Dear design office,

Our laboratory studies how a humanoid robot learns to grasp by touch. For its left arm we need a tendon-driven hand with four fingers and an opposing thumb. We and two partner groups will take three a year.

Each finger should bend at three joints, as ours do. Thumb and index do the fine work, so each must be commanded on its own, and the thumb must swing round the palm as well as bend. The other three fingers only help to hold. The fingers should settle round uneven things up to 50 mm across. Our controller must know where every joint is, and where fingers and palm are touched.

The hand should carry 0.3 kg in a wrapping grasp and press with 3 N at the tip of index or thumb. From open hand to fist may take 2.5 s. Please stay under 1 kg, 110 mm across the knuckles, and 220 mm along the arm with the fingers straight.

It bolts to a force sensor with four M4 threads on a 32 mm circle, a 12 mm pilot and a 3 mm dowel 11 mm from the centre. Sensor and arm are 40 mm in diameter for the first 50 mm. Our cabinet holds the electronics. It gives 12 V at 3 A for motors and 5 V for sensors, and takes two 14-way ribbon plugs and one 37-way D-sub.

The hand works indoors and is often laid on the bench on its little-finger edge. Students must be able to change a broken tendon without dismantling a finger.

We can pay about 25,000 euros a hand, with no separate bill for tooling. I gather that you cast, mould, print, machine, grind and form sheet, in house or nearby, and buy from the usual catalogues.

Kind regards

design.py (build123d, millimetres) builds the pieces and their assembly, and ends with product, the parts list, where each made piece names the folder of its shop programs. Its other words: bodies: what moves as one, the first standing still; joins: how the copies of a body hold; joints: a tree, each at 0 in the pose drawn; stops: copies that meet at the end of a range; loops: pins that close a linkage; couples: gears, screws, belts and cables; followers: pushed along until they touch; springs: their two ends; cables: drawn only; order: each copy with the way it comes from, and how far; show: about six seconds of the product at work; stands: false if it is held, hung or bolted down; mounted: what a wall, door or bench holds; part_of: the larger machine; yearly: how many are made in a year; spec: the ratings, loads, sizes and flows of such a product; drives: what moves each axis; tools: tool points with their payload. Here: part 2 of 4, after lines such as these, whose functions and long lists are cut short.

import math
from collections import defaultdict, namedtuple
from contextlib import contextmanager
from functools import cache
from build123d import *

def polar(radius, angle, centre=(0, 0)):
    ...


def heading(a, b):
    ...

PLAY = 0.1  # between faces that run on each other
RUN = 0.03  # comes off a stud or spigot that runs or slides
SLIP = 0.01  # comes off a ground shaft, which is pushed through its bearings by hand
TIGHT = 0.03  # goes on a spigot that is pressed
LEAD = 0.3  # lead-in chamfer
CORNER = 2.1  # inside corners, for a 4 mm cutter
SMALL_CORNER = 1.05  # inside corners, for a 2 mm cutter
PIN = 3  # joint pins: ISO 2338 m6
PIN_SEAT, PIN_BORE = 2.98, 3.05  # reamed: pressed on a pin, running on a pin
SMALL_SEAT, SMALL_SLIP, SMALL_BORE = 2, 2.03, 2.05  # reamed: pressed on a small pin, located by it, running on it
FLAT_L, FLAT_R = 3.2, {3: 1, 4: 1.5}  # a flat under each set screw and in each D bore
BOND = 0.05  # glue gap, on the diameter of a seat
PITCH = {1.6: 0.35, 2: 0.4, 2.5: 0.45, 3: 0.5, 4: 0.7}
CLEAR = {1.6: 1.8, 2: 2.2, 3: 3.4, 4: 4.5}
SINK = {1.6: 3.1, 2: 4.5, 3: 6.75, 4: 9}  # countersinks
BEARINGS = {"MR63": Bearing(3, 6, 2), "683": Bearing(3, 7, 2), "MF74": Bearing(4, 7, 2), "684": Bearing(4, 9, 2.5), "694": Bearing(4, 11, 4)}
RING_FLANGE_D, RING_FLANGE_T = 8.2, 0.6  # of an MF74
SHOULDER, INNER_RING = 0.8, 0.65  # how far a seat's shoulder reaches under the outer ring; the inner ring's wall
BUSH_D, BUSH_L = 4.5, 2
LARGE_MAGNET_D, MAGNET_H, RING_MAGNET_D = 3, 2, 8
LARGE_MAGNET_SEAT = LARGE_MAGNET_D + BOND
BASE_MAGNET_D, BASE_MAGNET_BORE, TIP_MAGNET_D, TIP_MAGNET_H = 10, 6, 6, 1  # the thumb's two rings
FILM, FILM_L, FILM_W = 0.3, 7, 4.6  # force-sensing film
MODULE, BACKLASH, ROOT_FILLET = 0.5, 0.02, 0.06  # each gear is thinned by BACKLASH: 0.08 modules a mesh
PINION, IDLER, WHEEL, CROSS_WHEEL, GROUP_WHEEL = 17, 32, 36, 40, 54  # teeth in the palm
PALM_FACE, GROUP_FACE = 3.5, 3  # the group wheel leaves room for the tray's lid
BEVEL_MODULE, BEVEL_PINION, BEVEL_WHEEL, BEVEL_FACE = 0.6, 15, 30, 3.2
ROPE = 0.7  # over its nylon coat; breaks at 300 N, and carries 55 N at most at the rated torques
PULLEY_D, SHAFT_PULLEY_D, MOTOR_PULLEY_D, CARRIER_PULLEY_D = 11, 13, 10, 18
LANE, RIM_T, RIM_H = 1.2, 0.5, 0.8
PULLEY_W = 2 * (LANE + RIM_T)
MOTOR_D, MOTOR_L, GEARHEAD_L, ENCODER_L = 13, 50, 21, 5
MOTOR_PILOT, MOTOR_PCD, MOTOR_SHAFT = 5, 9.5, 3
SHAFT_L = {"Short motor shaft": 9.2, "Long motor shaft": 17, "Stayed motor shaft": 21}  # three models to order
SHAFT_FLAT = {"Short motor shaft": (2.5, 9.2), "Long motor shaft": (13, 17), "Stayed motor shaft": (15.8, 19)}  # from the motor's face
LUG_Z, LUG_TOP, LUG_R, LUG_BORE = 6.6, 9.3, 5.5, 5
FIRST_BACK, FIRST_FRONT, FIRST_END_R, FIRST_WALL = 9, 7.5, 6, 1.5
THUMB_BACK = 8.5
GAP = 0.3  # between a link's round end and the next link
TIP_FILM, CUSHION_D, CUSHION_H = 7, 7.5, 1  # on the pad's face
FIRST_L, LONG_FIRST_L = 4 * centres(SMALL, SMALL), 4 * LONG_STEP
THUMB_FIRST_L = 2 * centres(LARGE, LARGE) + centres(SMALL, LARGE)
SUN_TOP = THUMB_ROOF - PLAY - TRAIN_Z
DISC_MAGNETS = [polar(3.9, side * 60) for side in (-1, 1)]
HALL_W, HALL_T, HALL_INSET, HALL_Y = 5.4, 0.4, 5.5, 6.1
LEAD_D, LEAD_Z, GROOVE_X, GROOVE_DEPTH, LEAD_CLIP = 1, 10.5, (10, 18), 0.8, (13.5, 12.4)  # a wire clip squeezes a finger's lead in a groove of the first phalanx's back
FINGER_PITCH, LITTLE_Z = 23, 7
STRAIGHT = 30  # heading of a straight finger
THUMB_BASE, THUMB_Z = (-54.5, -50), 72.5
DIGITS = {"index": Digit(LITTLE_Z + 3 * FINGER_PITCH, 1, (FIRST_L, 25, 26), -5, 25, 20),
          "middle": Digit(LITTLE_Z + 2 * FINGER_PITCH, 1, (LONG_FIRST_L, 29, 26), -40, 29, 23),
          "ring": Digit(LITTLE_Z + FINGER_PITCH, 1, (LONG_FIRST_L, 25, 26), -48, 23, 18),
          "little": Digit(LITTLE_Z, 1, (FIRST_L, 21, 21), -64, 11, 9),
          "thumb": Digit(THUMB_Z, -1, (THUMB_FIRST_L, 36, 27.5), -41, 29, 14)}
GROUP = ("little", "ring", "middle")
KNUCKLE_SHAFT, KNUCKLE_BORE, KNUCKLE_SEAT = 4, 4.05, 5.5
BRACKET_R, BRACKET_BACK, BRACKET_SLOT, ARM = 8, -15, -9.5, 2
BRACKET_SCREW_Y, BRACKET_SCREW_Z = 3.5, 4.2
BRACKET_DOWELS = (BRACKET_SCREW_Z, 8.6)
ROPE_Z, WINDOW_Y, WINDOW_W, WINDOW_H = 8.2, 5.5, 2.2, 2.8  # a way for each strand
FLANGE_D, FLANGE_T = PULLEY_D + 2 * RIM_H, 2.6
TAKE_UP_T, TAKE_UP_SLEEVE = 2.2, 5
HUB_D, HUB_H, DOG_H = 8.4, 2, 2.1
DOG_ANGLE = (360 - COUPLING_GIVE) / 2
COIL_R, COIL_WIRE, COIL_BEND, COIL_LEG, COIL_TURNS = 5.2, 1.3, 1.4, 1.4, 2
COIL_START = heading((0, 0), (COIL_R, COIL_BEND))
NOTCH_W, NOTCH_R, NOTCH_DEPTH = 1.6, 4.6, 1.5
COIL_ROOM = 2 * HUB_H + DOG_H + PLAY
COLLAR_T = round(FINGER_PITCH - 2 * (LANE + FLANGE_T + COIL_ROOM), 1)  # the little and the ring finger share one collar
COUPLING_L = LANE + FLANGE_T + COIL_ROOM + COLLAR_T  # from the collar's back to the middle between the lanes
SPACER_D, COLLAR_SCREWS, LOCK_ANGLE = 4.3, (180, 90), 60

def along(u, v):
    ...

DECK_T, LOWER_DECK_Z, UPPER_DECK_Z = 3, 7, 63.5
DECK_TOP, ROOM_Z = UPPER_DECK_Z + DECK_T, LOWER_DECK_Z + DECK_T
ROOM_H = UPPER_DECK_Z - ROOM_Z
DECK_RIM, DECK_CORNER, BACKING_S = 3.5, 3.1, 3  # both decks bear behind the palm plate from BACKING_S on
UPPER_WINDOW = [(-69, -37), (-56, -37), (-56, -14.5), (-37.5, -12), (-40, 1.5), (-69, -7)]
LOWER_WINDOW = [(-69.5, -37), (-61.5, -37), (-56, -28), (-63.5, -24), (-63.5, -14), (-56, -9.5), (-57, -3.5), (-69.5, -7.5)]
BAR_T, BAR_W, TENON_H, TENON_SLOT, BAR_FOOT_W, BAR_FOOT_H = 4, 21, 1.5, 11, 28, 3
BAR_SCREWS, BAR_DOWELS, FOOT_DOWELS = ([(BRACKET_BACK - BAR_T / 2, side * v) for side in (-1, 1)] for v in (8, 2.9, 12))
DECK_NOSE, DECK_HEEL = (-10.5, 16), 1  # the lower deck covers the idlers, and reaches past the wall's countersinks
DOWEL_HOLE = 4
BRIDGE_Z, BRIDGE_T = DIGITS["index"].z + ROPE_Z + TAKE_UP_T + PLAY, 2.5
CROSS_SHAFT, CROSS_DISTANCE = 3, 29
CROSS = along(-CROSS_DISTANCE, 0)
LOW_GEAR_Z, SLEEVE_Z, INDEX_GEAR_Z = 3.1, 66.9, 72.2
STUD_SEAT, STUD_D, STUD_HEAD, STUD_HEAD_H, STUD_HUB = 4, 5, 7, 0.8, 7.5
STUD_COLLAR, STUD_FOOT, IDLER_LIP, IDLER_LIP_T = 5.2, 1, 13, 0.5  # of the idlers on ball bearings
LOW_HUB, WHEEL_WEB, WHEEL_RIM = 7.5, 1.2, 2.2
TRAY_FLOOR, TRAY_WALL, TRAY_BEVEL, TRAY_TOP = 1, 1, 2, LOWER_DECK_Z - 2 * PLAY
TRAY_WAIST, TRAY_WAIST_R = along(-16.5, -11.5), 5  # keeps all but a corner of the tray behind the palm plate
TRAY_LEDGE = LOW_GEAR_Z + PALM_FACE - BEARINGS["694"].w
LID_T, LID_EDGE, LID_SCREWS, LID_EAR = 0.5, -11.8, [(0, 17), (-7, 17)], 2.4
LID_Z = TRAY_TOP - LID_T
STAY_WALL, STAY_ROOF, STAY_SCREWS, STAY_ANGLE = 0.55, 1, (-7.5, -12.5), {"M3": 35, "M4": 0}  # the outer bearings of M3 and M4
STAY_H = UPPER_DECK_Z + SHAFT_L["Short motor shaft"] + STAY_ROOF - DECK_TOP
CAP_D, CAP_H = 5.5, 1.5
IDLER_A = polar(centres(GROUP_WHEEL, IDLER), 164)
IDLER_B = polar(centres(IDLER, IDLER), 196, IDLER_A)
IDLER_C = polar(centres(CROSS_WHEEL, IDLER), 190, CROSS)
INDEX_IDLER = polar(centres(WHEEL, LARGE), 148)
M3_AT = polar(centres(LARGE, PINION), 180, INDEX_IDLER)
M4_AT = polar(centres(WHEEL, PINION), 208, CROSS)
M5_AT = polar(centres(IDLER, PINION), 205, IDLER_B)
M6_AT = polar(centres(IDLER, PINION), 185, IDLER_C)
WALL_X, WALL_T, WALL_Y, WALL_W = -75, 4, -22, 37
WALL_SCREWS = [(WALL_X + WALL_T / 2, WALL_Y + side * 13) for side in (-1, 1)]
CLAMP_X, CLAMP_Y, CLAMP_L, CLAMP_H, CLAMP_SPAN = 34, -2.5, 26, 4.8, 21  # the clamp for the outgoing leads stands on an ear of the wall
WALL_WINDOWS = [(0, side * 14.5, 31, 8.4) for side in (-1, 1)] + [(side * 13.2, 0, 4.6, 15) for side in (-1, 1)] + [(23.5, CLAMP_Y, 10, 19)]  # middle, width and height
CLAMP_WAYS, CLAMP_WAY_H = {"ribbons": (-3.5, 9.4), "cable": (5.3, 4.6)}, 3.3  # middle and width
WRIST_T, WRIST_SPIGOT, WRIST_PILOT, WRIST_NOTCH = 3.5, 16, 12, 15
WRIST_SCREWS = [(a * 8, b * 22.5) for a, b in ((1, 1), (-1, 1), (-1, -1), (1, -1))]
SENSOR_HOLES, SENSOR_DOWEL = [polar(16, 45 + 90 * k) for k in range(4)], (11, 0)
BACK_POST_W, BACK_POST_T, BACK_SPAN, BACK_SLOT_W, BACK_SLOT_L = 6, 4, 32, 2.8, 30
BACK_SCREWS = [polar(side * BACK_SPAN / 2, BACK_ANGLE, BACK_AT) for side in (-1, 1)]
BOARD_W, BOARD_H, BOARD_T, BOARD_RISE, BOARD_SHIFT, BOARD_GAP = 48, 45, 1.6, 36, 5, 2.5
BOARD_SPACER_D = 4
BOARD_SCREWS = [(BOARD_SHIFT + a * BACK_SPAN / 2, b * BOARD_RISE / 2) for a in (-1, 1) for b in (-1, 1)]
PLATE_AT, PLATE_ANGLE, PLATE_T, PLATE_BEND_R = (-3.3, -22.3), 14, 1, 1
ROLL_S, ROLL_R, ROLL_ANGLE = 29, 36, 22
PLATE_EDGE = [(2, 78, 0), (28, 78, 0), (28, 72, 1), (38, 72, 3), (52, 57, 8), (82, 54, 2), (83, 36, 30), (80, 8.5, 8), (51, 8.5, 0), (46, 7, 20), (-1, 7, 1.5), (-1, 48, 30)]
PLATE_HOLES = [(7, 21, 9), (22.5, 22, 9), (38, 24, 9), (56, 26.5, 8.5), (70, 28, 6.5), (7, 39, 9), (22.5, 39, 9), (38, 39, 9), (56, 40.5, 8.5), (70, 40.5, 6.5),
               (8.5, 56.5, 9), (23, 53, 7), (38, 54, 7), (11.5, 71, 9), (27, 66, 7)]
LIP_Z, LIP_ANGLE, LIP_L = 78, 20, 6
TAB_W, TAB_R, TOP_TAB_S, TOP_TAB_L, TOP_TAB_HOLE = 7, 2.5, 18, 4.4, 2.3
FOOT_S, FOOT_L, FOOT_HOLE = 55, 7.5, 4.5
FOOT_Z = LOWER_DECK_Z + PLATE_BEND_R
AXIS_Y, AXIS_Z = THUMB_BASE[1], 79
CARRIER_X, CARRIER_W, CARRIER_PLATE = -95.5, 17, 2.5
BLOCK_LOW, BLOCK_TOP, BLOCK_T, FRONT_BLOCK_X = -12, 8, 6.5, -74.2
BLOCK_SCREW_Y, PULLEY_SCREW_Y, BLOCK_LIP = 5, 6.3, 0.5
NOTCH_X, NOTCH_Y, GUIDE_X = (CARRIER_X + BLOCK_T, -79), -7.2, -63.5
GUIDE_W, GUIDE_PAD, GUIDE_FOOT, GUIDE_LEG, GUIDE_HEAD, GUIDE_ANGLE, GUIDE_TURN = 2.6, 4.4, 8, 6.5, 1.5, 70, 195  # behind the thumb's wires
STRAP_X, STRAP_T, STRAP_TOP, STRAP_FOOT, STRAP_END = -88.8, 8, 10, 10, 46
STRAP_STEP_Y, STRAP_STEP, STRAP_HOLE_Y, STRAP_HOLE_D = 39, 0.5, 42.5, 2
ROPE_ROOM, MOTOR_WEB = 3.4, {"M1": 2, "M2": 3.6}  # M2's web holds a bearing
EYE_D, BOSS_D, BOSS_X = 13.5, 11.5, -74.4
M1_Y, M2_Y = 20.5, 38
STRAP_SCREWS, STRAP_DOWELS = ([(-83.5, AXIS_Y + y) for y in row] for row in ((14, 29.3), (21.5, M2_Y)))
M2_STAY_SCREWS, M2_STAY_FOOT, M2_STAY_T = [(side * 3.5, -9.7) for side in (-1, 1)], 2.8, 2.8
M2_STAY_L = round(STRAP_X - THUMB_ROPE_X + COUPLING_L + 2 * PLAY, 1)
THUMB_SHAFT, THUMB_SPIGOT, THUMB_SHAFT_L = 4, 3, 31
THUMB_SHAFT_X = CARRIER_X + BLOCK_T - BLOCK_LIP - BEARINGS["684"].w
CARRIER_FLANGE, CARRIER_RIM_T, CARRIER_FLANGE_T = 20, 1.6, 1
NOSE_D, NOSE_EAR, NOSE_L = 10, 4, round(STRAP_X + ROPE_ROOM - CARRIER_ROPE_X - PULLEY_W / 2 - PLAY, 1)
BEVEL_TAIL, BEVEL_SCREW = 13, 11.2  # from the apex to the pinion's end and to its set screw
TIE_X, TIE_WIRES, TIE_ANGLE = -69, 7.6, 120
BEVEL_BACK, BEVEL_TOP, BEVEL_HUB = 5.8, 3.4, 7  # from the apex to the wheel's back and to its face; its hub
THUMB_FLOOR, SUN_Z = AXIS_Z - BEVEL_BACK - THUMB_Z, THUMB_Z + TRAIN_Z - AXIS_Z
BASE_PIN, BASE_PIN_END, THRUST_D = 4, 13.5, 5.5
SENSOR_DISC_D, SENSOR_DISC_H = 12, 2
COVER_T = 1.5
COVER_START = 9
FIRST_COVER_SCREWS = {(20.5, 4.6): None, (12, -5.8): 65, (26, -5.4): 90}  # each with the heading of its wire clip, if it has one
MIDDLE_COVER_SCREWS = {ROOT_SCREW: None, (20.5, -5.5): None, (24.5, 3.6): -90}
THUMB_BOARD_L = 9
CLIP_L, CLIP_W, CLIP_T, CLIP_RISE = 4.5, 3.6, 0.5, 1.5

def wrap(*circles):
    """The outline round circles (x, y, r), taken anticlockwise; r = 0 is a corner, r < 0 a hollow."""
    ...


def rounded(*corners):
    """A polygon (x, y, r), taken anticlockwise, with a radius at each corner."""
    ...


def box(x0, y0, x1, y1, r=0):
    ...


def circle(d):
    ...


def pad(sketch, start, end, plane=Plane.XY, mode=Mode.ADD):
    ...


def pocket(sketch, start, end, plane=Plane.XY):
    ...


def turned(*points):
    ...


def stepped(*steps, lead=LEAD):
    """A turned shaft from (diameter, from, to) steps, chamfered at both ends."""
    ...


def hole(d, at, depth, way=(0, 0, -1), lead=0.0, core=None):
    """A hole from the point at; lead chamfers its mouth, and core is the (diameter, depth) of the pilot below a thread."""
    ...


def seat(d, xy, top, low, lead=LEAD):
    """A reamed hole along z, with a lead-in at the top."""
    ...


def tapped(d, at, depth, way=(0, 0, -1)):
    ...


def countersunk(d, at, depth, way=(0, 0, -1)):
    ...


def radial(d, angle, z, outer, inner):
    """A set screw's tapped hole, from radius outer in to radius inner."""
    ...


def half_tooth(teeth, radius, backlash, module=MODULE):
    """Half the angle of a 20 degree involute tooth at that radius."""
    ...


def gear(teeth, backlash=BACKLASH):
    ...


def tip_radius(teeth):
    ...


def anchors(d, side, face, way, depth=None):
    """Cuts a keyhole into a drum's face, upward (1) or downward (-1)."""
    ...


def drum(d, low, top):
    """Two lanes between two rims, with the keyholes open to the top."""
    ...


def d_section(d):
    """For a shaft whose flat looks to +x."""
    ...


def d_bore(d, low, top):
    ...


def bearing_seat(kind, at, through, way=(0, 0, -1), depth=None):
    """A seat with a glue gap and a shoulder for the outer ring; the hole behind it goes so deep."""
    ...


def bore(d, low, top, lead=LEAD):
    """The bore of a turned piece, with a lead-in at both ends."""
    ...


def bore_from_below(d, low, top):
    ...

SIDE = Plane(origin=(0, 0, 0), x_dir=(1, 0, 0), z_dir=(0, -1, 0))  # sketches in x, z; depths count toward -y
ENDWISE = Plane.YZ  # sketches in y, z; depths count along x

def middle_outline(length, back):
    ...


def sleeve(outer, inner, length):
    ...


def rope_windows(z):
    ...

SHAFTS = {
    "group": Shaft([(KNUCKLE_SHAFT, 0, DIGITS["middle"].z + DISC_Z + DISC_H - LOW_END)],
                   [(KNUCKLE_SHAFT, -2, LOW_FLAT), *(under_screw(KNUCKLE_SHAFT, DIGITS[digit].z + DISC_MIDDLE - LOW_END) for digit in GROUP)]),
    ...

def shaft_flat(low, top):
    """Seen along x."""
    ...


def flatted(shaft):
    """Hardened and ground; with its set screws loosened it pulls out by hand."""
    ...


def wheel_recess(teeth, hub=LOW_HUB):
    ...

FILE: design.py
def make_idler_stud():
    """Its collar stands on the deck at z = 0; its end locates the gear tray, whose screw clamps the inner ring."""
    collar, end = LOWER_DECK_Z - LOW_GEAR_Z - PALM_FACE, LOWER_DECK_Z - TRAY_LEDGE + STUD_FOOT
    with BuildPart() as part:
        stepped((STUD_SEAT + TIGHT, -DECK_T, 0), (STUD_COLLAR, 0, collar), (BEARINGS["694"].bore - SLIP, collar, end))
        tapped(2, (0, 0, end), 5)
    return part.part


def make_index_stud():
    """Its shoulder stands on the deck at z = 0."""
    journal = INDEX_GEAR_Z + PALM_FACE + PLAY - DECK_TOP
    with BuildPart() as part:
        stepped((STUD_SEAT + TIGHT, -DECK_T, 0), (STUD_D - RUN, 0, journal), (STUD_HEAD, journal, journal + STUD_HEAD_H))
    return part.part


def tray_outline(out):
    """Round the tips of the seven gears under the lower deck."""
    gears = (((0, 0), GROUP_WHEEL), (IDLER_A, IDLER), (IDLER_B, IDLER), (M5_AT, PINION), (M6_AT, PINION), (IDLER_C, IDLER), (CROSS, CROSS_WHEEL))
    return [(*xy, tip_radius(teeth) + GAP + out) for xy, teeth in gears] + [(*TRAY_WAIST, out - TRAY_WAIST_R)]


def tray_rim():
    """With a lobe for the lid's screws, behind the little finger's sweep."""
    group, *others = tray_outline(TRAY_WALL)
    return wrap(group, *[(*xy, LID_EAR) for xy in LID_SCREWS], *others)


def lid_room(play):
    return box(LID_EDGE - play, -25, 25, 25, 4)


def make_tray_lid():
    """Lies on the tray's rim, between the group wheel and the little finger, and reaches under the lower deck."""
    with BuildPart() as part:
        pad(tray_rim() & lid_room(0), 0, LID_T)
        hole(KNUCKLE_SHAFT + 2 * GAP, (0, 0, LID_T), LID_T)
        for xy in LID_SCREWS:
            hole(CLEAR[2], (*xy, LID_T), LID_T)
    return part.part


def tray_well():
    """Under the hubs; a ledge is left for the motors' bearings, and a boss for each stud."""
    group, idler_a, idler_b, _, _, idler_c, cross, waist = tray_outline(IDLER_LIP / 2 - tip_radius(IDLER) + 2 * PLAY)
    well = wrap(group, idler_a, idler_b, (*M5_AT, -BEARINGS["683"].d / 2 - TRAY_WALL), idler_c, cross, waist)
    return well - [Pos(*xy) * circle(STUD_COLLAR) for xy in (IDLER_A, IDLER_B, IDLER_C)]


def make_gear_tray():
    """With its lid and the lower deck it shuts the greased gears in. It is the hand's skid, and holds the outer bearings of M5 and M6, which take two thirds of the pinions' 80 N."""
    floor = ROOM_Z - SHAFT_L["Short motor shaft"]
    with BuildPart() as part:
        pad(tray_rim(), 0, TRAY_TOP)
        chamfer(part.edges().group_by(Axis.Z)[0], TRAY_BEVEL)
        pocket(wrap(*tray_outline(0)), TRAY_LEDGE, TRAY_TOP)
        pocket(tray_well(), TRAY_FLOOR, TRAY_LEDGE)
        pocket(lid_room(2 * PLAY), LID_Z, TRAY_TOP)
        for xy in LID_SCREWS:
            tapped(2, (*xy, LID_Z), 3.1)
        for xy in (M5_AT, M6_AT):
            bearing_seat("683", (*xy, TRAY_LEDGE), TRAY_LEDGE - floor + GAP, depth=TRAY_LEDGE - floor)
        for xy in (IDLER_A, IDLER_B, IDLER_C):
            hole(BEARINGS["694"].bore + RUN, (*xy, TRAY_LEDGE), STUD_FOOT + PLAY)
            countersunk(2, (*xy, 0), TRAY_LEDGE, (0, 0, 1))
    return part.part


def stay_room():
    return box(-tip_radius(PINION) - GAP, -8, 8, 8, CORNER)


def make_pinion_stay():
    """Reaches over a pinion of the upper deck with its outer bearing, which locates it until the screws are tight."""
    r, under = BEARINGS["MR63"].d / 2 + STAY_WALL, STAY_H - STAY_ROOF - BEARINGS["MR63"].w
    with BuildPart() as part:
        pad(wrap((0, 0, r), (STAY_SCREWS[-1], 0, r)), 0, STAY_H)
        pocket(stay_room(), 0, under)
        hole(BEARINGS["MR63"].d + BOND, (0, 0, under), BEARINGS["MR63"].w, (0, 0, 1))
        hole(BEARINGS["MR63"].d - 2 * SHOULDER, (0, 0, under), BEARINGS["MR63"].w + GAP, (0, 0, 1))
        for x in STAY_SCREWS:
            countersunk(2, (x, 0, STAY_H), STAY_H)
    return part.part


def dog_room():
    return wrap((0, 0, 0), (*polar(6, DOG_ANGLE / 2), 0), (-6, 6, 0), (-6, -6, 0), (*polar(6, -DOG_ANGLE / 2), 0))


def leg_notch():
    return box(NOTCH_R, -NOTCH_W / 2, 8.5, NOTCH_W / 2, NOTCH_W / 2 - 0.02)


def dog(z, way=1):
    """On a flange whose face is at z, and looks up or down: a hub that is cut to a dog, and the notch for the spring's leg."""
    shoulder, end = z + way * HUB_H, z + way * (HUB_H + DOG_H)
    pad(circle(HUB_D), *sorted((z, end)))
    pocket(dog_room(), *sorted((shoulder, end)))
    pocket(leg_notch(), *sorted((z - way * NOTCH_DEPTH, z)))


def make_spring_pulley():
    """Holds one strand. Two cup-point set screws bite into the sleeve of the take-up drum, whose face covers the keyhole."""
    flange = LANE + FLANGE_T
    with BuildPart() as part:
        turned((0, 0), (PULLEY_D, 0), (PULLEY_D, LANE), (FLANGE_D, LANE), (FLANGE_D, flange), (0, flange))
        dog(flange)
        bore_from_below(TAKE_UP_SLEEVE, 0, flange + HUB_H + DOG_H)
        anchors(PULLEY_D, 1, 0, 1)
        for side in (-1, 1):
            radial(2, side * LOCK_ANGLE, LANE + FLANGE_T / 2, FLANGE_D / 2, 0)
    return part.part


def make_take_up_drum():
    """Holds the other strand, and is the pulley's bearing. A pin in the mouth of its keyhole turns it until both strands are taut."""
    top = LANE + FLANGE_T + HUB_H - PLAY
    with BuildPart() as part:
        stepped((FLANGE_D, -TAKE_UP_T, -LANE), (PULLEY_D, -LANE, 0), (TAKE_UP_SLEEVE - RUN, 0, top), lead=0.2)
        hole(PIN_BORE, (0, 0, top), top + TAKE_UP_T)
        anchors(PULLEY_D, -1, 0, -1)
    return part.part


def collar(double):
    """Two set screws at right angles; the first bears on the shaft's flat."""
    reach = HUB_H + DOG_H
    with BuildPart() as part:
        turned((0, 0), (FLANGE_D, 0), (FLANGE_D, COLLAR_T), (0, COLLAR_T))
        dog(COLLAR_T)
        if double:
            dog(0, -1)
        bore_from_below(CROSS_SHAFT, -reach if double else 0, COLLAR_T + reach)
        for angle in COLLAR_SCREWS:
            radial(2, angle, COLLAR_T / 2, FLANGE_D / 2, 0)
    return part.part


def make_spring_collar():
    return collar(False)


def make_double_collar():
    return collar(True)


def make_sleeve_wheel():
    """The index's collar: it runs free on the cross shaft, stands on the upper bearing's inner ring, and has a gear of its own."""
    foot, flange = DECK_TOP - SLEEVE_Z, DIGITS["index"].z + ROPE_Z - COUPLING_L + COLLAR_T - SLEEVE_Z
    with BuildPart() as part:
        pad(gear(WHEEL), 0, PALM_FACE)
        turned((0, foot), (SPACER_D, foot), (SPACER_D, 0), (FLANGE_D, 0), (FLANGE_D, flange), (0, flange))
        pocket(wheel_recess(WHEEL, SPACER_D + 1), 0, PALM_FACE - WHEEL_WEB)
        dog(flange)
        bore_from_below(PIN_BORE, foot, flange + HUB_H + DOG_H)
    return part.part


def coil_sweep():
    return 360 * COIL_TURNS + DOG_ANGLE - 2 * COIL_START


def torsion_spring(hand):
    """Between two flanges, COIL_ROOM apart; a leg along the axis at each end. hand: 1 right, -1 left."""
    rise = COIL_ROOM - 2 * COIL_BEND
    coil = Helix(rise * 360 / coil_sweep(), rise, COIL_R, (0, 0, COIL_BEND), lefthand=hand < 0).rotate(Axis.Z, hand * COIL_START)
    with BuildPart() as part:
        sweep(Plane(coil @ 0, z_dir=coil % 0) * circle(COIL_WIRE), coil, is_frenet=True)
        for end, way in ((0, -1), (1, 1)):
            with BuildLine(mode=Mode.PRIVATE) as leg:
                ahead, along_axis = way * (coil % end), Vector(0, 0, way)
                corner = coil @ end + ahead * COIL_BEND * math.tan(math.radians(ahead.get_angle(along_axis) / 2))
                bent = corner + along_axis * (corner - coil @ end).length
                TangentArc(coil @ end, bent, tangent=ahead)
                Line(bent, bent + along_axis * COIL_LEG)
            sweep(Plane(coil @ end, z_dir=ahead) * circle(COIL_WIRE), leg.wire())
    return part.part


def make_right_torsion_spring():
    return torsion_spring(1)


def make_left_torsion_spring():
    return torsion_spring(-1)


def make_short_spacer():
    """From the lower bearing's inner ring; with the long one, it leaves each coupling 0.1 of end play."""
    return sleeve(SPACER_D, PIN_BORE, LITTLE_Z + ROPE_Z - TAKE_UP_T - PLAY - LOWER_DECK_Z - BEARINGS["683"].w)


def make_long_spacer():
    return sleeve(SPACER_D, PIN_BORE, FINGER_PITCH - COUPLING_L - TAKE_UP_T - PLAY)


def make_cap_bush():
    with BuildPart() as part:
        stepped((BUSH_D + TIGHT, -BRIDGE_T, 0), (CAP_D, 0, CAP_H))
        hole(PIN_BORE, (0, 0, CAP_H), CAP_H + BRIDGE_T)
    return part.part


# ================================================================ Palm frame
def bracket_holes(z):
    for side in (-1, 1):
        hole(CLEAR[2], (BRACKET_BACK, side * BRACKET_SCREW_Y, z + BRACKET_SCREW_Z), BAR_T, (-1, 0, 0))
    for dowel_z in BRACKET_DOWELS:
        hole(SMALL_SLIP, (BRACKET_BACK, 0, z + dowel_z), BAR_T, (-1, 0, 0), 0.2)
    for window in rope_windows(z):
        pocket(window, BRACKET_BACK - BAR_T, BRACKET_BACK, ENDWISE)


def make_knuckle_bar():
    """Dowelled to both decks; its tenon carries the little finger's bracket."""
    half, foot, tenon, ankle = BAR_W / 2, BAR_FOOT_W / 2, TENON_SLOT / 2 - SMALL_CORNER - PLAY, ROOM_Z + BAR_FOOT_H
    side = [(tenon, ROOM_Z - TENON_H, 0), (tenon, ROOM_Z, SMALL_CORNER), (foot, ROOM_Z, 0), (foot, ankle, 0), (half, ankle, SMALL_CORNER), (half, UPPER_DECK_Z, 0)]
    with BuildPart() as part:
        pad(rounded(*side, *[(-v, z, r) for v, z, r in side[::-1]]), BRACKET_BACK - BAR_T, BRACKET_BACK, ENDWISE)
        for finger in GROUP:
            bracket_holes(DIGITS[finger].z)
        for finger in GROUP[:-1]:
            pocket(box(-6.5, DIGITS[finger].z + 12, 6.5, DIGITS[finger].z + FINGER_PITCH + 1, CORNER), BRACKET_BACK - BAR_T, BRACKET_BACK, ENDWISE)
        for xy in BAR_SCREWS:
            tapped(2, (*xy, ROOM_Z), 5.6, (0, 0, 1))
            tapped(2, (*xy, UPPER_DECK_Z), 5.6)
        for xy in BAR_DOWELS:
            hole(SMALL_SLIP, (*xy, UPPER_DECK_Z), DOWEL_HOLE)
        for xy in FOOT_DOWELS:
            hole(SMALL_SLIP, (*xy, ROOM_Z), DOWEL_HOLE, (0, 0, 1))
    return part.part


def make_index_post():
    """Dowelled to the upper deck and to the bridge."""
    with BuildPart() as part:
        pad(box(-BAR_W / 2, DECK_TOP, BAR_W / 2, BRIDGE_Z), BRACKET_BACK - BAR_T, BRACKET_BACK, ENDWISE)
        bracket_holes(DIGITS["index"].z)
        for xy in BAR_SCREWS:
            hole(CLEAR[2], (*xy, BRIDGE_Z), BRIDGE_Z - DECK_TOP)
        for xy in BAR_DOWELS:
            hole(SMALL_SLIP, (*xy, BRIDGE_Z), DOWEL_HOLE)
            hole(SMALL_SLIP, (*xy, DECK_TOP), DOWEL_HOLE, (0, 0, 1))
    return part.part


def motor_screws(xy, angle=90):
    return [polar(side * MOTOR_PCD / 2, angle, xy) for side in (-1, 1)]


def backing():
    """A deck's edge along the back of the palm plate, with room for the paint: the hollow of the roll, and the corner by the knuckles."""
    roll, corner = ((PLATE_PLACE * Pos(-s, 0, out)).position for s, out in ((ROLL_S, ROLL_R + PLATE_T), (BACKING_S, -BOND)))
    return (roll.X, roll.Y, -ROLL_R - PLATE_T - BOND), (corner.X, corner.Y, 0)


def deck_window(corners):
    return rounded(*[(*xy, DECK_CORNER) for xy in corners])


def bar_recess():
    """For the knuckle bar's tenon, the lowest bracket and the heads of its screws."""
    side = [(BRACKET_BACK - 7, TENON_SLOT / 2, CORNER), (BRACKET_BACK, TENON_SLOT / 2, 0), (BRACKET_BACK, BAR_W / 2, CORNER), (0, BAR_W / 2, CORNER)]
    return Rot(0, 0, STRAIGHT) * rounded(*[(u, -v, r) for u, v, r in side], *side[::-1])


def make_lower_deck():
    foot, heel = foot_screw().position, WALL_X - DECK_HEEL
    with BuildPart() as part:
        pad(wrap((*DECK_NOSE, 0), tray_outline(TRAY_WALL)[1], (*BACK_SCREWS[1], DECK_RIM), (*BACK_SCREWS[0], DECK_RIM), (heel, WALL_Y + WALL_W / 2, 0), (heel, WALL_Y - WALL_W / 2, 0),
                 (foot.X, foot.Y, 3), *backing()), 0, DECK_T)
        pocket(bar_recess(), DECK_T - TENON_H - PLAY, DECK_T)
        pocket(deck_window(LOWER_WINDOW), 0, DECK_T)
        bearing_seat("683", (*CROSS, 0), DECK_T, (0, 0, 1))
        for xy in (IDLER_A, IDLER_B, IDLER_C):
            hole(STUD_SEAT, (*xy, 0), DECK_T, (0, 0, 1), LEAD)
        for motor in (M5_AT, M6_AT):
            hole(MOTOR_PILOT + PLAY, (*motor, 0), DECK_T, (0, 0, 1))
            for xy in motor_screws(motor):
                countersunk(1.6, (*xy, 0), DECK_T, (0, 0, 1))
        for xy in [along(*uv) for uv in BAR_SCREWS] + WALL_SCREWS + BACK_SCREWS:
            countersunk(2, (*xy, 0), DECK_T, (0, 0, 1))
        for uv in FOOT_DOWELS:
            hole(SMALL_SEAT, (*along(*uv), 0), DECK_T, (0, 0, 1), 0.2)
        hole(2, (foot.X, foot.Y, 0), DECK_T, (0, 0, 1))
    return part.part


def make_upper_deck():
    """Its front edge is the stop on which the thumb's carrier is homed."""
    front = AXIS_Y + CARRIER_W / 2
    with BuildPart() as part:
        pad(wrap((*along(BRACKET_BACK + CORNER, 8.6), -CORNER), (*INDEX_IDLER, 3.5), (*M3_AT, 7.2), (*BACK_SCREWS[1], DECK_RIM),
                 (STRAP_X, AXIS_Y + STRAP_END, 0), (STRAP_X, front, 0), (-57, front, 0), *backing(), (*along(BRACKET_BACK, -BAR_W / 2), 0)), 0, DECK_T)
        pocket(deck_window(UPPER_WINDOW), 0, DECK_T)
        bearing_seat("683", (*CROSS, DECK_T), DECK_T)
        seat(STUD_SEAT, INDEX_IDLER, DECK_T, 0)
        for name, motor in (("M3", M3_AT), ("M4", M4_AT)):
            hole(MOTOR_PILOT + PLAY, (*motor, DECK_T), DECK_T)
            for xy in motor_screws(motor, 90 + STAY_ANGLE[name]):
                countersunk(1.6, (*xy, DECK_T), DECK_T)
            for x in STAY_SCREWS:
                hole(2, (*polar(x, STAY_ANGLE[name], motor), DECK_T), DECK_T)
        for xy in WALL_SCREWS + BACK_SCREWS:
            countersunk(2, (*xy, DECK_T), DECK_T)
        for uv in BAR_SCREWS:
            hole(CLEAR[2], (*along(*uv), DECK_T), DECK_T)
        for xy in STRAP_SCREWS:
            countersunk(3, (*xy, 0), DECK_T, (0, 0, 1))
        for xy in [along(*uv) for uv in BAR_DOWELS] + STRAP_DOWELS:
            seat(SMALL_SEAT, xy, DECK_T, 0, 0.2)
    return part.part


def make_bridge():
    tab = top_screw().position
    with BuildPart() as part:
        pad(wrap((*along(BRACKET_BACK, -BAR_W / 2), 0), (*along(BRACKET_BACK, BAR_W / 2), 0), (*along(BRACKET_BACK - BAR_T - 1, BAR_W / 2), 0), (*CROSS, 4.5), (tab.X, tab.Y, 2.1)), 0, BRIDGE_T)
        seat(BUSH_D, CROSS, BRIDGE_T, 0)
        for uv in BAR_SCREWS:
            hole(CLEAR[2], (*along(*uv), BRIDGE_T), BRIDGE_T)
        for uv in BAR_DOWELS:
            seat(SMALL_SEAT, along(*uv), BRIDGE_T, 0, 0.2)
        hole(2, (tab.X, tab.Y, BRIDGE_T), BRIDGE_T)
    return part.part


def make_wrist_wall():
    """Lies flat: x across the palm's depth, y up the palm, z toward the fingers."""
    x, y, low, top = WALL_W / 2, ROOM_H / 2, CLAMP_Y - CLAMP_L / 2, CLAMP_Y + CLAMP_L / 2
    with BuildPart() as part:
        pad(rounded((-x, -y, 0), (x, -y, 0), (x, low, CORNER), (CLAMP_X, low, 0), (CLAMP_X, top, 0), (x, top, CORNER), (x, y, 0), (-x, y, 0)), 0, WALL_T)
        hole(WRIST_SPIGOT, (0, 0, 0), WALL_T, (0, 0, 1), LEAD)
        for xy in WRIST_SCREWS:
            hole(3, (*xy, 0), WALL_T, (0, 0, 1))
        for u, v, w, h in WALL_WINDOWS:
            pocket(Pos(u, v) * box(-w / 2, -h / 2, w / 2, h / 2, CORNER), 0, WALL_T)
        for side in (-1, 1):
            tapped(2, (CLAMP_X, CLAMP_Y + side * CLAMP_SPAN / 2, WALL_T / 2), 4, (-1, 0, 0))
            for _, across in WALL_SCREWS:
                tapped(2, (across - WALL_Y, side * y, WALL_T / 2), 5.6, (0, -side, 0))
    return part.part


def make_lead_clamp():
    """Squeezes the ribbons and the sensor cable on the wall's ear, so that no pull reaches their plugs; it lies as the wall does."""
    with BuildPart() as part:
        pad(box(0, -CLAMP_L / 2, CLAMP_H, CLAMP_L / 2), 0, WALL_T)
        for y, width in CLAMP_WAYS.values():
            pocket(box(-2, y - width / 2, CLAMP_WAY_H, y + width / 2, SMALL_CORNER), 0, WALL_T)
        for side in (-1, 1):
            hole(CLEAR[2], (CLAMP_H, side * CLAMP_SPAN / 2, WALL_T / 2), CLAMP_H, (-1, 0, 0))
    return part.part


def make_wrist_adapter():
    """For the tool face of a 40 mm force sensor: four M4 on a 32 mm circle, a 12 H7 pilot and a 3 mm dowel. It is screwed to the sensor first;
    the hand then goes on its spigot, and is held by four M3 screws that stand outside the sensor."""
    notches = [(0, side * WRIST_NOTCH, -DECK_CORNER) for side in (-1, 1)]
    lobes = sorted([(*xy, 5.5) for xy in SENSOR_HOLES] + [(*xy, 4) for xy in WRIST_SCREWS] + notches, key=lambda lobe: heading((0, 0), lobe))
    with BuildPart() as part:
        pad(wrap(*lobes), -WRIST_T, 0)
        turned((0, 0), (WRIST_SPIGOT - RUN, 0), (WRIST_SPIGOT - RUN, WALL_T - 1 - LEAD), (WRIST_SPIGOT - RUN - 2 * LEAD, WALL_T - 1), (0, WALL_T - 1))
        bore(WRIST_PILOT, -WRIST_T, WALL_T - 1)
        for xy in WRIST_SCREWS:
            countersunk(3, (*xy, -WRIST_T), WRIST_T, (0, 0, 1))
        for xy in SENSOR_HOLES:
            countersunk(4, (*xy, 0), WRIST_T)
        hole(PIN, (*SENSOR_DOWEL, 0), WRIST_T)
    return part.part

def make_back_post():
    with BuildPart() as part:
        pad(box(-BACK_POST_W / 2, -ROOM_H / 2, BACK_POST_W / 2, ROOM_H / 2), -BACK_POST_T / 2, BACK_POST_T / 2)
        pocket(box(-BACK_SLOT_W / 2, -BACK_SLOT_L / 2, BACK_SLOT_W / 2, BACK_SLOT_L / 2, 1.3), -BACK_POST_T / 2, BACK_POST_T / 2)
        for side in (-1, 1):
            tapped(2, (0, side * ROOM_H / 2, 0), 5.6, (0, -side, 0))
            hole(2, (0, side * BOARD_RISE / 2, BACK_POST_T / 2), BACK_POST_T)
    return part.part


# ================================================================ Palm plate
PLATE_PLACE = Plane(origin=(*polar(PLATE_T, PLATE_ANGLE + 90, PLATE_AT), 0), x_dir=(*polar(1, PLATE_ANGLE), 0), z_dir=(*polar(1, PLATE_ANGLE - 90), 0)).location
ROLL_L = math.radians(ROLL_ANGLE) * (ROLL_R + PLATE_T / 2)


def rolled(s):
    """Carries the flat (x = -s) to where the plate lies at s."""
    angle = ROLL_ANGLE * min(max((s - ROLL_S) / ROLL_L, 0), 1)
    centre = Pos(-ROLL_S, 0, ROLL_R + PLATE_T)
    return centre * Rot(0, angle, 0) * centre.inverse() * Pos(ROLL_L * angle / ROLL_ANGLE, 0, 0)


def folded(angle):
    """From the start of a bend along x, away from the painted face, to its end."""
    return Pos(0, 0, -PLATE_BEND_R) * Rot(-angle, 0, 0) * Pos(0, 0, PLATE_BEND_R)


def top_tab_rise():
    """Along the lip to the bend that lays the tab on the bridge."""
    lip = math.radians(LIP_ANGLE)
    return (BRIDGE_Z + BRIDGE_T - LIP_Z - PLATE_BEND_R) / math.cos(lip)


LIP = Pos(0, LIP_Z, 0) * folded(LIP_ANGLE)
TOP_BEND = LIP * Pos(-TOP_TAB_S, top_tab_rise(), 0)
FOOT_BEND = rolled(FOOT_S) * Pos(-FOOT_S, FOOT_Z, 0) * Rot(0, 0, 180)
TOP_HOLE = TOP_BEND * folded(90 - LIP_ANGLE) * Pos(0, TOP_TAB_HOLE, PLATE_T)


def top_screw():
    return PLATE_PLACE * TOP_HOLE


def foot_screw():
    return PLATE_PLACE * FOOT_BEND * folded(90) * Pos(0, FOOT_HOLE, PLATE_T)


def plate_outline():
    return rounded(*[(-s, z, r) for s, z, r in PLATE_EDGE])


def make_palm_plate():
    outline, middle = plate_outline(), ROLL_S + ROLL_L / 2

    def bend(start, x0, x1, angle):
        section = start * Plane.XZ.location * box(x0, 0, x1, PLATE_T)
        revolve(section, Axis((start * Pos(0, 0, -PLATE_BEND_R)).position, (start * Rot(0, -90, 0)).z_axis.direction), angle)

    def flat(place, sketch, start=0, end=PLATE_T, mode=Mode.ADD):
        pad(sketch, start, end, Plane(place), mode)

    with BuildPart() as part:
        revolve(Plane.YZ.offset(-ROLL_S) * box(0, 0, LIP_Z + 5, PLATE_T), Axis((-ROLL_S, 0, ROLL_R + PLATE_T), (0, 1, 0)), ROLL_ANGLE)
        flat(rolled(middle), outline, -3, 3, Mode.INTERSECT)
        flat(Location(), outline & box(-ROLL_S, 0, 10, 100))
        flat(rolled(100), outline & box(-100, 0, -ROLL_S - ROLL_L, 100))
        right, left = -PLATE_EDGE[0][0], -PLATE_EDGE[1][0]
        bend(Pos(0, LIP_Z, 0), left, right, LIP_ANGLE)
        flat(LIP, rounded((left, 0, 0), (right, 0, 0), (right, LIP_L, 1.5), (left, LIP_L, 1.5)))
        flat(LIP, box(-TOP_TAB_S - TAB_W / 2, 0, -TOP_TAB_S + TAB_W / 2, top_tab_rise()))
        for start, angle, length, at in ((TOP_BEND, 90 - LIP_ANGLE, TOP_TAB_L, TOP_TAB_HOLE), (FOOT_BEND, 90, FOOT_L, FOOT_HOLE)):
            bend(start, -TAB_W / 2, TAB_W / 2, angle)
            flat(start * folded(angle), rounded((-TAB_W / 2, 0, 0), (TAB_W / 2, 0, 0), (TAB_W / 2, length, TAB_R), (-TAB_W / 2, length, TAB_R)))
            hole(CLEAR[2], (start * folded(angle) * Pos(0, at, PLATE_T)).position, PLATE_T, -(start * folded(angle)).z_axis.direction)
        flat(FOOT_BEND, box(-TAB_W / 2, -4, TAB_W / 2, 0))
        for s, z, d in PLATE_HOLES:
            hole(d, (rolled(s) * Pos(-s, z, 2)).position, 3, -rolled(s).z_axis.direction)
    return part.part


# ================================================================ Thumb base
def rope_room():
    """For the bending tendon."""
    return wrap((-2, 0, 9), (M2_Y, 0, 6.9))


def motor_seat(y):
    return Pos(y, 0) * circle(MOTOR_D + 2 * PLAY)


def make_thumb_strap():
    """At the rated torques the 694 carries 225 N and the 684 130 N, against static ratings of 345 and 225 N."""
    face, foot, web = STRAP_X + STRAP_T, DECK_TOP - AXIS_Z, STRAP_X + ROPE_ROOM
    neck, step = EYE_D / 2 + CORNER, STRAP_TOP - STRAP_STEP
    with BuildPart() as part:
        pad(wrap((0, 0, EYE_D / 2), (STRAP_FOOT - CORNER, -neck, -CORNER), (STRAP_FOOT, foot, 0), (STRAP_END, foot, 0), (STRAP_END - 2, step - 2, 2),
                 (STRAP_STEP_Y + 1.5, step + CORNER, -CORNER), (STRAP_STEP_Y, STRAP_TOP, 0), (18.7, STRAP_TOP - 4, 4), (11.6, neck, -CORNER)), STRAP_X, face, ENDWISE)
        pad(circle(BOSS_D), face, BOSS_X, ENDWISE)
        pocket(rope_room(), STRAP_X, web, ENDWISE)
        bearing_seat("684", (BOSS_X, 0, 0), BOSS_X - web, (-1, 0, 0))
        hole(BEARINGS["694"].d + BOND, (web, 0, 0), BEARINGS["694"].w, (1, 0, 0), LEAD)
        for name, y in (("M1", M1_Y), ("M2", M2_Y)):
            pocket(motor_seat(y), web + MOTOR_WEB[name], face, ENDWISE)
            hole(MOTOR_PILOT + PLAY, (web, y, 0), MOTOR_WEB[name], (1, 0, 0))
        hole(BEARINGS["MR63"].d + BOND, (web, M2_Y, 0), BEARINGS["MR63"].w, (1, 0, 0))
        for yz in motor_screws((M1_Y, 0), 0):
            hole(CLEAR[1.6], (web, *yz), MOTOR_WEB["M1"], (1, 0, 0))
        for yz in motor_screws((M2_Y, 0), 0):
            countersunk(1.6, (web, *yz), MOTOR_WEB["M2"], (1, 0, 0))
        for y, z in M2_STAY_SCREWS:
            tapped(2, (STRAP_X, M2_Y + y, z), 6, (1, 0, 0))
        for x, y in STRAP_SCREWS:
            tapped(3, (x, y - AXIS_Y, foot), 5.8, (0, 0, 1))
        for x, y in STRAP_DOWELS:
            hole(SMALL_SLIP, (x, y - AXIS_Y, foot), DOWEL_HOLE, (0, 0, 1))
        hole(STRAP_HOLE_D, (STRAP_X + STRAP_T / 2, STRAP_HOLE_Y, step), STRAP_HOLE_D)
    return part.part


def coupling_room():
    return wrap((0, 0, FLANGE_D / 2 + GAP), (0, 2, FLANGE_D / 2 + GAP))


def make_coupling_stay():
    """Stands on the strap at z = 0 and reaches under M2's coupling with the outer bearing, which locates it until the screws are tight.
    That and the bearing in the strap take the tendon's 55 N off the gearhead, 10 and 45 N against a static rating of 74."""
    size, top = BEARINGS["MR63"], M2_STAY_L + M2_STAY_T
    with BuildPart() as part:
        pad(wrap((0, 0, size.d / 2 + STAY_WALL), *[(*xy, M2_STAY_FOOT) for xy in M2_STAY_SCREWS]), 0, top)
        pocket(coupling_room(), 0, M2_STAY_L)
        hole(size.d + BOND, (0, 0, M2_STAY_L), size.w, (0, 0, 1))
        hole(size.d - 2 * SHOULDER, (0, 0, M2_STAY_L), size.w + GAP, (0, 0, 1))
        for xy in M2_STAY_SCREWS:
            countersunk(2, (*xy, top), top)
    return part.part


def make_motor_nose():
    """Carries M1's shaft in a bush next to its pulley, and covers that pulley's keyholes; the motor's own screws hold it."""
    ears = [(*xy, NOSE_EAR / 2) for xy in motor_screws((0, 0), 0)]
    with BuildPart() as part:
        pad(wrap(ears[0], (0, -1, NOSE_D / 2 - 1), ears[1], (0, 1, NOSE_D / 2 - 1)), 0, NOSE_L)
        seat(BUSH_D, (0, 0), NOSE_L, 0, 0.2)
        for x, y, _ in ears:
            countersunk(1.6, (x, y, NOSE_L), NOSE_L)
    return part.part


def block_screws():
    return [(x + BLOCK_T / 2, side * BLOCK_SCREW_Y) for x in (CARRIER_X, FRONT_BLOCK_X) for side in (-1, 1)]


def carrier_plate(top):
    """The base pin is pressed into the top one, which is notched for the strap and carries the guide for the thumb's wires; the pin's end slides into the bottom one."""
    half = CARRIER_W / 2
    with BuildPart() as part:
        pad(wrap((CARRIER_X, -half, 0), (THUMB_BASE[0], 0, half), (CARRIER_X, half, 0)), 0, CARRIER_PLATE)
        if top:
            pocket(box(NOTCH_X[0], NOTCH_Y, NOTCH_X[1], half + 3, SMALL_CORNER), 0, CARRIER_PLATE)
            hole(2, (GUIDE_X, 0, CARRIER_PLATE), CARRIER_PLATE)
        seat(BASE_PIN if top else PIN, (THUMB_BASE[0], 0), CARRIER_PLATE, 0)
        for xy in block_screws():
            countersunk(2, (*xy, CARRIER_PLATE), CARRIER_PLATE)
    return part.part


def make_carrier_top():
    return carrier_plate(True)


def make_carrier_bottom():
    return carrier_plate(False)


def base_pin_steps():
    """From the rotation axis: the bevel wheel's journal, the length for the sun and the upper bush, and the press fits of the top plate and the sensor disc."""
    top = BLOCK_TOP + CARRIER_PLATE
    return [(PIN - SLIP, BLOCK_LOW - CARRIER_PLATE, SUN_Z), (BASE_PIN - SLIP, SUN_Z, BLOCK_TOP), (BASE_PIN + TIGHT, BLOCK_TOP, top), (PIN + SLIP, top, BASE_PIN_END)]


def base_pin_flat():
    return shaft_flat(SUN_Z - 2, SUN_Z + SUN_TOP + 2 * PLAY)


def make_base_pin():
    """Pressed into the carrier's top plate on the bench, and then pushed through the thumb by hand."""
    with BuildPart() as part:
        stepped(*base_pin_steps())
        pocket(base_pin_flat(), FLAT_R[BASE_PIN], BASE_PIN, ENDWISE)
    return part.part


GUIDE_BEND = Pos(0, GUIDE_FOOT, 2 * CLIP_T) * Rot(GUIDE_ANGLE, 0, 0) * Pos(0, 0, -2 * CLIP_T)  # from the guide's foot to its leg


def guide_foot():
    return circle(GUIDE_PAD) + box(-GUIDE_W / 2, 0, GUIDE_W / 2, GUIDE_FOOT) - circle(CLEAR[2])


def guide_leg():
    return box(-GUIDE_W / 2, 0, GUIDE_W / 2, GUIDE_LEG) + box(-GUIDE_PAD / 2, GUIDE_LEG - GUIDE_HEAD, GUIDE_PAD / 2, GUIDE_LEG, 0.5)


def make_wire_guide():
    """The thumb's wires are tied up its leg, on the side of the carrier that never comes near M1; its head keeps the tie on."""
    with BuildPart() as part:
        pad(guide_foot(), 0, CLIP_T)
        revolve(Pos(0, GUIDE_FOOT, 0) * SIDE.location * box(-GUIDE_W / 2, 0, GUIDE_W / 2, CLIP_T), Axis((0, GUIDE_FOOT, 2 * CLIP_T), (1, 0, 0)), GUIDE_ANGLE)
        pad(guide_leg(), 0, CLIP_T, Plane(GUIDE_BEND))
    return part.part


def make_carrier_block():
    """Lies flat: x across the carrier, y up, z along the rotation axis."""
    with BuildPart() as part:
        pad(box(-CARRIER_W / 2, BLOCK_LOW, CARRIER_W / 2, BLOCK_TOP), 0, BLOCK_T)
        bearing_seat("684", (0, 0, 0), BLOCK_T, (0, 0, 1), BLOCK_T - BLOCK_LIP)
        for side in (-1, 1):
            hole(2, (side * PULLEY_SCREW_Y, 0, BLOCK_T), BLOCK_T)
            tapped(2, (side * BLOCK_SCREW_Y, BLOCK_TOP, BLOCK_T / 2), 4.1, (0, -1, 0))
            tapped(2, (side * BLOCK_SCREW_Y, BLOCK_LOW, BLOCK_T / 2), 4.1, (0, 1, 0))
    return part.part


def make_carrier_pulley():
    """The half that is screwed to the rear block; z = 0 lies between the lanes, and its spigot points to +z."""
    back = LANE + CARRIER_RIM_T
    top = back + THUMB_SHAFT_X - CARRIER_X - PLAY
    with BuildPart() as part:
        stepped((CARRIER_PULLEY_D, 0, LANE), (CARRIER_FLANGE, LANE, back), (BEARINGS["684"].d, back, top), lead=0.1)
        anchors(CARRIER_PULLEY_D, 1, 0, 1)
        hole(3, (0, 0, top), top)
        for side in (-1, 1):
            countersunk(2, (side * PULLEY_SCREW_Y, 0, 0), back, (0, 0, 1))
    return part.part


def make_carrier_take_up():
    """The other half: it is turned until both strands are taut, and its middle screw then clamps it, good for 2 N m."""
    low = -LANE - CARRIER_FLANGE_T
    with BuildPart() as part:
        stepped((CARRIER_FLANGE, low, -LANE), (CARRIER_PULLEY_D, -LANE, 0), lead=0.1)
        anchors(CARRIER_PULLEY_D, -1, 0, -1)
        countersunk(3, (0, 0, low), -low, (0, 0, 1))
    return part.part


def make_motor_pulley():
    """Its D bore carries the torque, and retaining compound keeps it on."""
    with BuildPart() as part:
        drum(MOTOR_PULLEY_D, 0, PULLEY_W)
        d_bore(MOTOR_SHAFT, 0, PULLEY_W)
    return part.part


def make_shaft_pulley():
    """Its D bore carries the torque, and its set screw locates the shaft; the rear block covers its keyholes."""
    with BuildPart() as part:
        drum(SHAFT_PULLEY_D, 0, PULLEY_W)
        d_bore(THUMB_SHAFT, 0, PULLEY_W)
        radial(1.6, 0, PULLEY_W / 2, SHAFT_PULLEY_D / 2, 0)
    return part.part


def make_thumb_shaft():
    return flatted(SHAFTS["thumb"])


def make_sensor_disc():
    """Carries two magnets, one north pole up and one down, which a Hall board on the next link reads."""
    with BuildPart() as part:
        stepped((SENSOR_DISC_D, 0, SENSOR_DISC_H))
        bore(PIN_SEAT, 0, SENSOR_DISC_H)
        for xy in DISC_MAGNETS:
            hole(LARGE_MAGNET_SEAT, (*xy, SENSOR_DISC_H), MAGNET_H)
    return part.part


def cover(outline, screws):
    with BuildPart() as part:
        pad(outline, 0, COVER_T)
        for xy in screws:
            hole(CLEAR[1.6], (*xy, COVER_T), COVER_T)
    return part.part


def make_first_cover():
    return cover(rounded((COVER_START, -THUMB_BACK, 1.5), (THUMB_FIRST_L - 4.2, -THUMB_BACK, 1.5), (THUMB_FIRST_L - 11, FIRST_FRONT, 1.5), (COVER_START, FIRST_FRONT, 1.5)), FIRST_COVER_SCREWS)


def make_middle_cover():
    """The ring magnet of the tip's pin turns in its window."""
    length = DIGITS["thumb"].lengths[1]
    return cover(middle_outline(length, -1) - Pos(length, 0) * circle(TIP_MAGNET_D + 2 * GAP), MIDDLE_COVER_SCREWS)


def make_wire_clip():
    with BuildPart() as part:
        pad(wrap((0, 0, CLIP_W / 2), (CLIP_L, 0, CLIP_W / 2 - 0.5)), 0, CLIP_T)
        hole(CLEAR[1.6], (0, 0, CLIP_T), CLIP_T)
    return part.part


def make_clip_spacer():
    return sleeve(CLIP_W, CLEAR[1.6], CLIP_RISE)


# ================================================================ Boards
def hall_board(length):
    with BuildPart() as part:
        pad(box(-length / 2, -HALL_W / 2, length / 2, HALL_W / 2), 0, HALL_T)
    return part.part


def make_finger_board():
    return hall_board(FIRST_L - 2 * HALL_INSET)


def make_long_finger_board():
    return hall_board(LONG_FIRST_L - 2 * HALL_INSET)


def make_thumb_board():
    return hall_board(THUMB_BOARD_L)


def make_board_spacer():
    return sleeve(BOARD_SPACER_D, CLEAR[2], BOARD_GAP)


def make_junction_board():
    with BuildPart() as part:
        pad(box(-BOARD_W / 2, -BOARD_H / 2, BOARD_W / 2, BOARD_H / 2), 0, BOARD_T)
        for xy in BOARD_SCREWS:
            hole(CLEAR[2], (*xy, BOARD_T), BOARD_T)
    return part.part


# ================================================================ Bought parts
def hex_socket(across, top, depth):
    with BuildSketch() as sketch:
        RegularPolygon(across / 2, 6, major_radius=False)
    pocket(sketch.sketch, top - depth, top)


@cache
def screw(name):
    kind, size = name.split()
    d, length = map(float, size[1:].split("x"))
    tip = [(0, -length), (d - 1.2 * PITCH[d], -length), (d, 0.6 * PITCH[d] - length)]
    with BuildPart() as part:
        if kind == "ISO4762":
            head = 1.9 * d
            turned(*tip, (d, 0), (head, 0), (head, 0.9 * d), (head - 0.15 * d, d), (0, d))
            hex_socket(0.75 * d, d, 0.55 * d)
        elif kind == "ISO4026":
            turned(*tip, (d, 0), (0, 0))
            hex_socket(0.48 * d, 0, 0.45 * d)
        elif kind == "ISO4029":
            turned((0, 0.15 * d - length), (d / 2, -length), (d, d / 4 - length), (d, 0), (0, 0))
            hex_socket(0.48 * d, 0, 0.45 * d)
        elif kind == "ISO7045":
            turned(*tip, (d, 0), (2 * d, 0), (2 * d, 0.36 * d), (1.2 * d, 0.8 * d), (0, 0.8 * d))
            hex_socket(0.5 * d, 0.8 * d, 0.45 * d)
        else:
            head = 2.24 * d if kind == "ISO10642" else SINK[d]
            turned(*tip, (d, (d - head) / 2), (head, 0), (0, 0))
            hex_socket(0.6 * d, 0, 0.4 * d)
    return part.part


@cache
def dowel(d, length):
    with BuildPart() as part:
        stepped((d, 0, length), lead=d / 10)
    return part.part


def magnet(d):
    with BuildPart() as part:
        stepped((d, 0, MAGNET_H), lead=0.15)
    return part.part


def make_ring_magnet():
    return sleeve(RING_MAGNET_D, LUG_BORE + PLAY, MAGNET_H)


def make_base_magnet():
    return sleeve(BASE_MAGNET_D, BASE_MAGNET_BORE, MAGNET_H)


def make_tip_magnet():
    return sleeve(TIP_MAGNET_D, PIN + BOND, TIP_MAGNET_H)


@cache
def bearing_ring(kind, outer):
    """An MF74 has its flange at the top."""
    shaft, d, w = BEARINGS[kind]
    inside, outside = (shaft + 2 * INNER_RING + 0.05, d) if outer else (shaft, shaft + 2 * INNER_RING)
    flange = [(d, w - RING_FLANGE_T), (RING_FLANGE_D, w - RING_FLANGE_T), (RING_FLANGE_D, w)] if outer and kind == "MF74" else [(outside, w)]
    with BuildPart() as part:
        turned((inside, 0), (outside, 0), *flange, (inside, w))
    return part.part


def make_gearmotor():
    """Its face is z = 0; the gearhead, the motor and the encoder lie below."""
    with BuildPart() as part:
        turned((0, -MOTOR_L), (MOTOR_D - 1, -MOTOR_L), (MOTOR_D, 0.5 - MOTOR_L), (MOTOR_D, ENCODER_L - MOTOR_L - 0.4), (MOTOR_D - 0.6, ENCODER_L - MOTOR_L - 0.2), (MOTOR_D, ENCODER_L - MOTOR_L),
               (MOTOR_D, -GEARHEAD_L - 1.5), (MOTOR_D - 1, -GEARHEAD_L - 1.5), (MOTOR_D - 1, -GEARHEAD_L), (MOTOR_D, -GEARHEAD_L), (MOTOR_D, -0.3), (MOTOR_D - 0.6, 0),
               (MOTOR_PILOT, 0), (MOTOR_PILOT, 1.5), (0, 1.5))
        hole(MOTOR_SHAFT + PLAY, (0, 0, 1.5), 6.6)
        for xy in motor_screws((0, 0), 0):
            hole(1.6, (*xy, 0), 4)
    return part.part


@cache
def motor_shaft(name):
    with BuildPart() as part:
        stepped((MOTOR_SHAFT, -5, SHAFT_L[name]))
        pocket(box(FLAT_R[MOTOR_SHAFT], -2, 2, 2), *SHAFT_FLAT[name])
    return part.part


def bevel_teeth(teeth, mate):
    """Straight bevel teeth that run toward an apex at the origin; gives the inner and outer end of the root cone as (diameter, z)."""
    cone, reach = math.atan2(teeth, mate), BEVEL_MODULE * math.hypot(teeth, mate) / 2
    pitch, inner = BEVEL_MODULE * teeth / 2 / math.cos(cone), 1 - BEVEL_FACE / reach
    point = lambda height, side: Vector(reach * math.sin(cone) + height * math.cos(cone), side, height * math.sin(cone) - reach * math.cos(cone))
    flank = [polar(pitch + h * BEVEL_MODULE, half_tooth(teeth / math.cos(cone), pitch + h * BEVEL_MODULE, 2 * BACKLASH, BEVEL_MODULE)) for h in (-1.6, -0.5, 0, 0.5, 1)]
    section = [point(x - pitch, y) for x, y in flank] + [point(x - pitch, -y) for x, y in flank[::-1]]
    with BuildPart() as tooth:
        loft([Face(Wire.make_polygon([p * size for p in section])) for size in (1, inner)], ruled=True)
    with PolarLocations(0, teeth):
        add(tooth.part)
    return [(2 * p.X, p.Z) for p in (point(-1.25 * BEVEL_MODULE, 0) * size for size in (inner - 0.02, 1.02))]


def make_bevel_wheel():
    foot = BLOCK_LOW + PLAY
    with BuildPart() as part:
        toe, heel = bevel_teeth(BEVEL_WHEEL, BEVEL_PINION)
        turned((BUSH_D, foot), (BEVEL_HUB + TIGHT, foot), (BEVEL_HUB + TIGHT, -BEVEL_BACK), (heel[0] - 1, -BEVEL_BACK), heel, toe, (toe[0] - 1, -BEVEL_TOP), (BUSH_D, -BEVEL_TOP))
    return part.part


def make_bevel_pinion():
    with BuildPart() as part:
        toe, heel = bevel_teeth(BEVEL_PINION, BEVEL_WHEEL)
        turned((0, -BEVEL_TAIL), (heel[0], -BEVEL_TAIL), heel, toe, (0, toe[1]))
        pocket(d_section(THUMB_SPIGOT), -BEVEL_TAIL, 0)
        radial(2, 0, -BEVEL_SCREW, heel[0] / 2, 0)
    return part.part


def tendon(distance, near, far):
    """From a drum of diameter near at the origin to one of diameter far, along x."""
    loop = lambda out: wrap((0, 0, near / 2 + out), (distance, 0, far / 2 + out))
    with BuildPart() as part:
        pad(loop(ROPE), -ROPE / 2, ROPE / 2)
        pocket(loop(0), -ROPE / 2, ROPE / 2)
        for x, d in ((0, near), (distance, far)):
            pad(Pos(x, 0) * (circle(d + 2 * ROPE) - circle(d)), -ROPE, ROPE)
    return part.part


def make_touch_film():
    with BuildPart() as part:
        pad(box(-FILM_L / 2, -FILM_W / 2, FILM_L / 2, FILM_W / 2, 2), 0, FILM)
    return part.part


def make_tip_film():
    """Stuck on the pad's face, where no screw presses on it."""
    with BuildPart() as part:
        pad(circle(TIP_FILM), 0, FILM)
    return part.part


def make_tip_cushion():
    """Spreads the load on the film, and stands 1.2 proud of the phalanx."""
    with BuildPart() as part:
        turned((0, 0), (CUSHION_D, 0), (CUSHION_D - CUSHION_H, CUSHION_H), (0, CUSHION_H))
    return part.part


def cable_tie(loop, reach):
    """Its head stands so far out along x."""
    with BuildPart() as part:
        pad(loop(0.6), -1, 1)
        pad(box(reach + 0.1, -1.7, reach + 2.7, 1.7, 0.5), -1.7, 1.7)
        pocket(loop(0), -2, 2)
    return part.part


def make_cable_tie():
    """Round a motor and the wires that lie on it."""
    return cable_tie(lambda out: wrap((0, 0, MOTOR_D / 2 + out), (TIE_WIRES, 0, 1.5 + out)), TIE_WIRES + 1.5)


def make_lead_tie():
    """Round M3 and a finger's lead."""
    return cable_tie(lambda out: wrap((0, 0, MOTOR_D / 2 + out), ((MOTOR_D + LEAD_D) / 2, 0, LEAD_D / 2 + out)), MOTOR_D / 2 + LEAD_D)
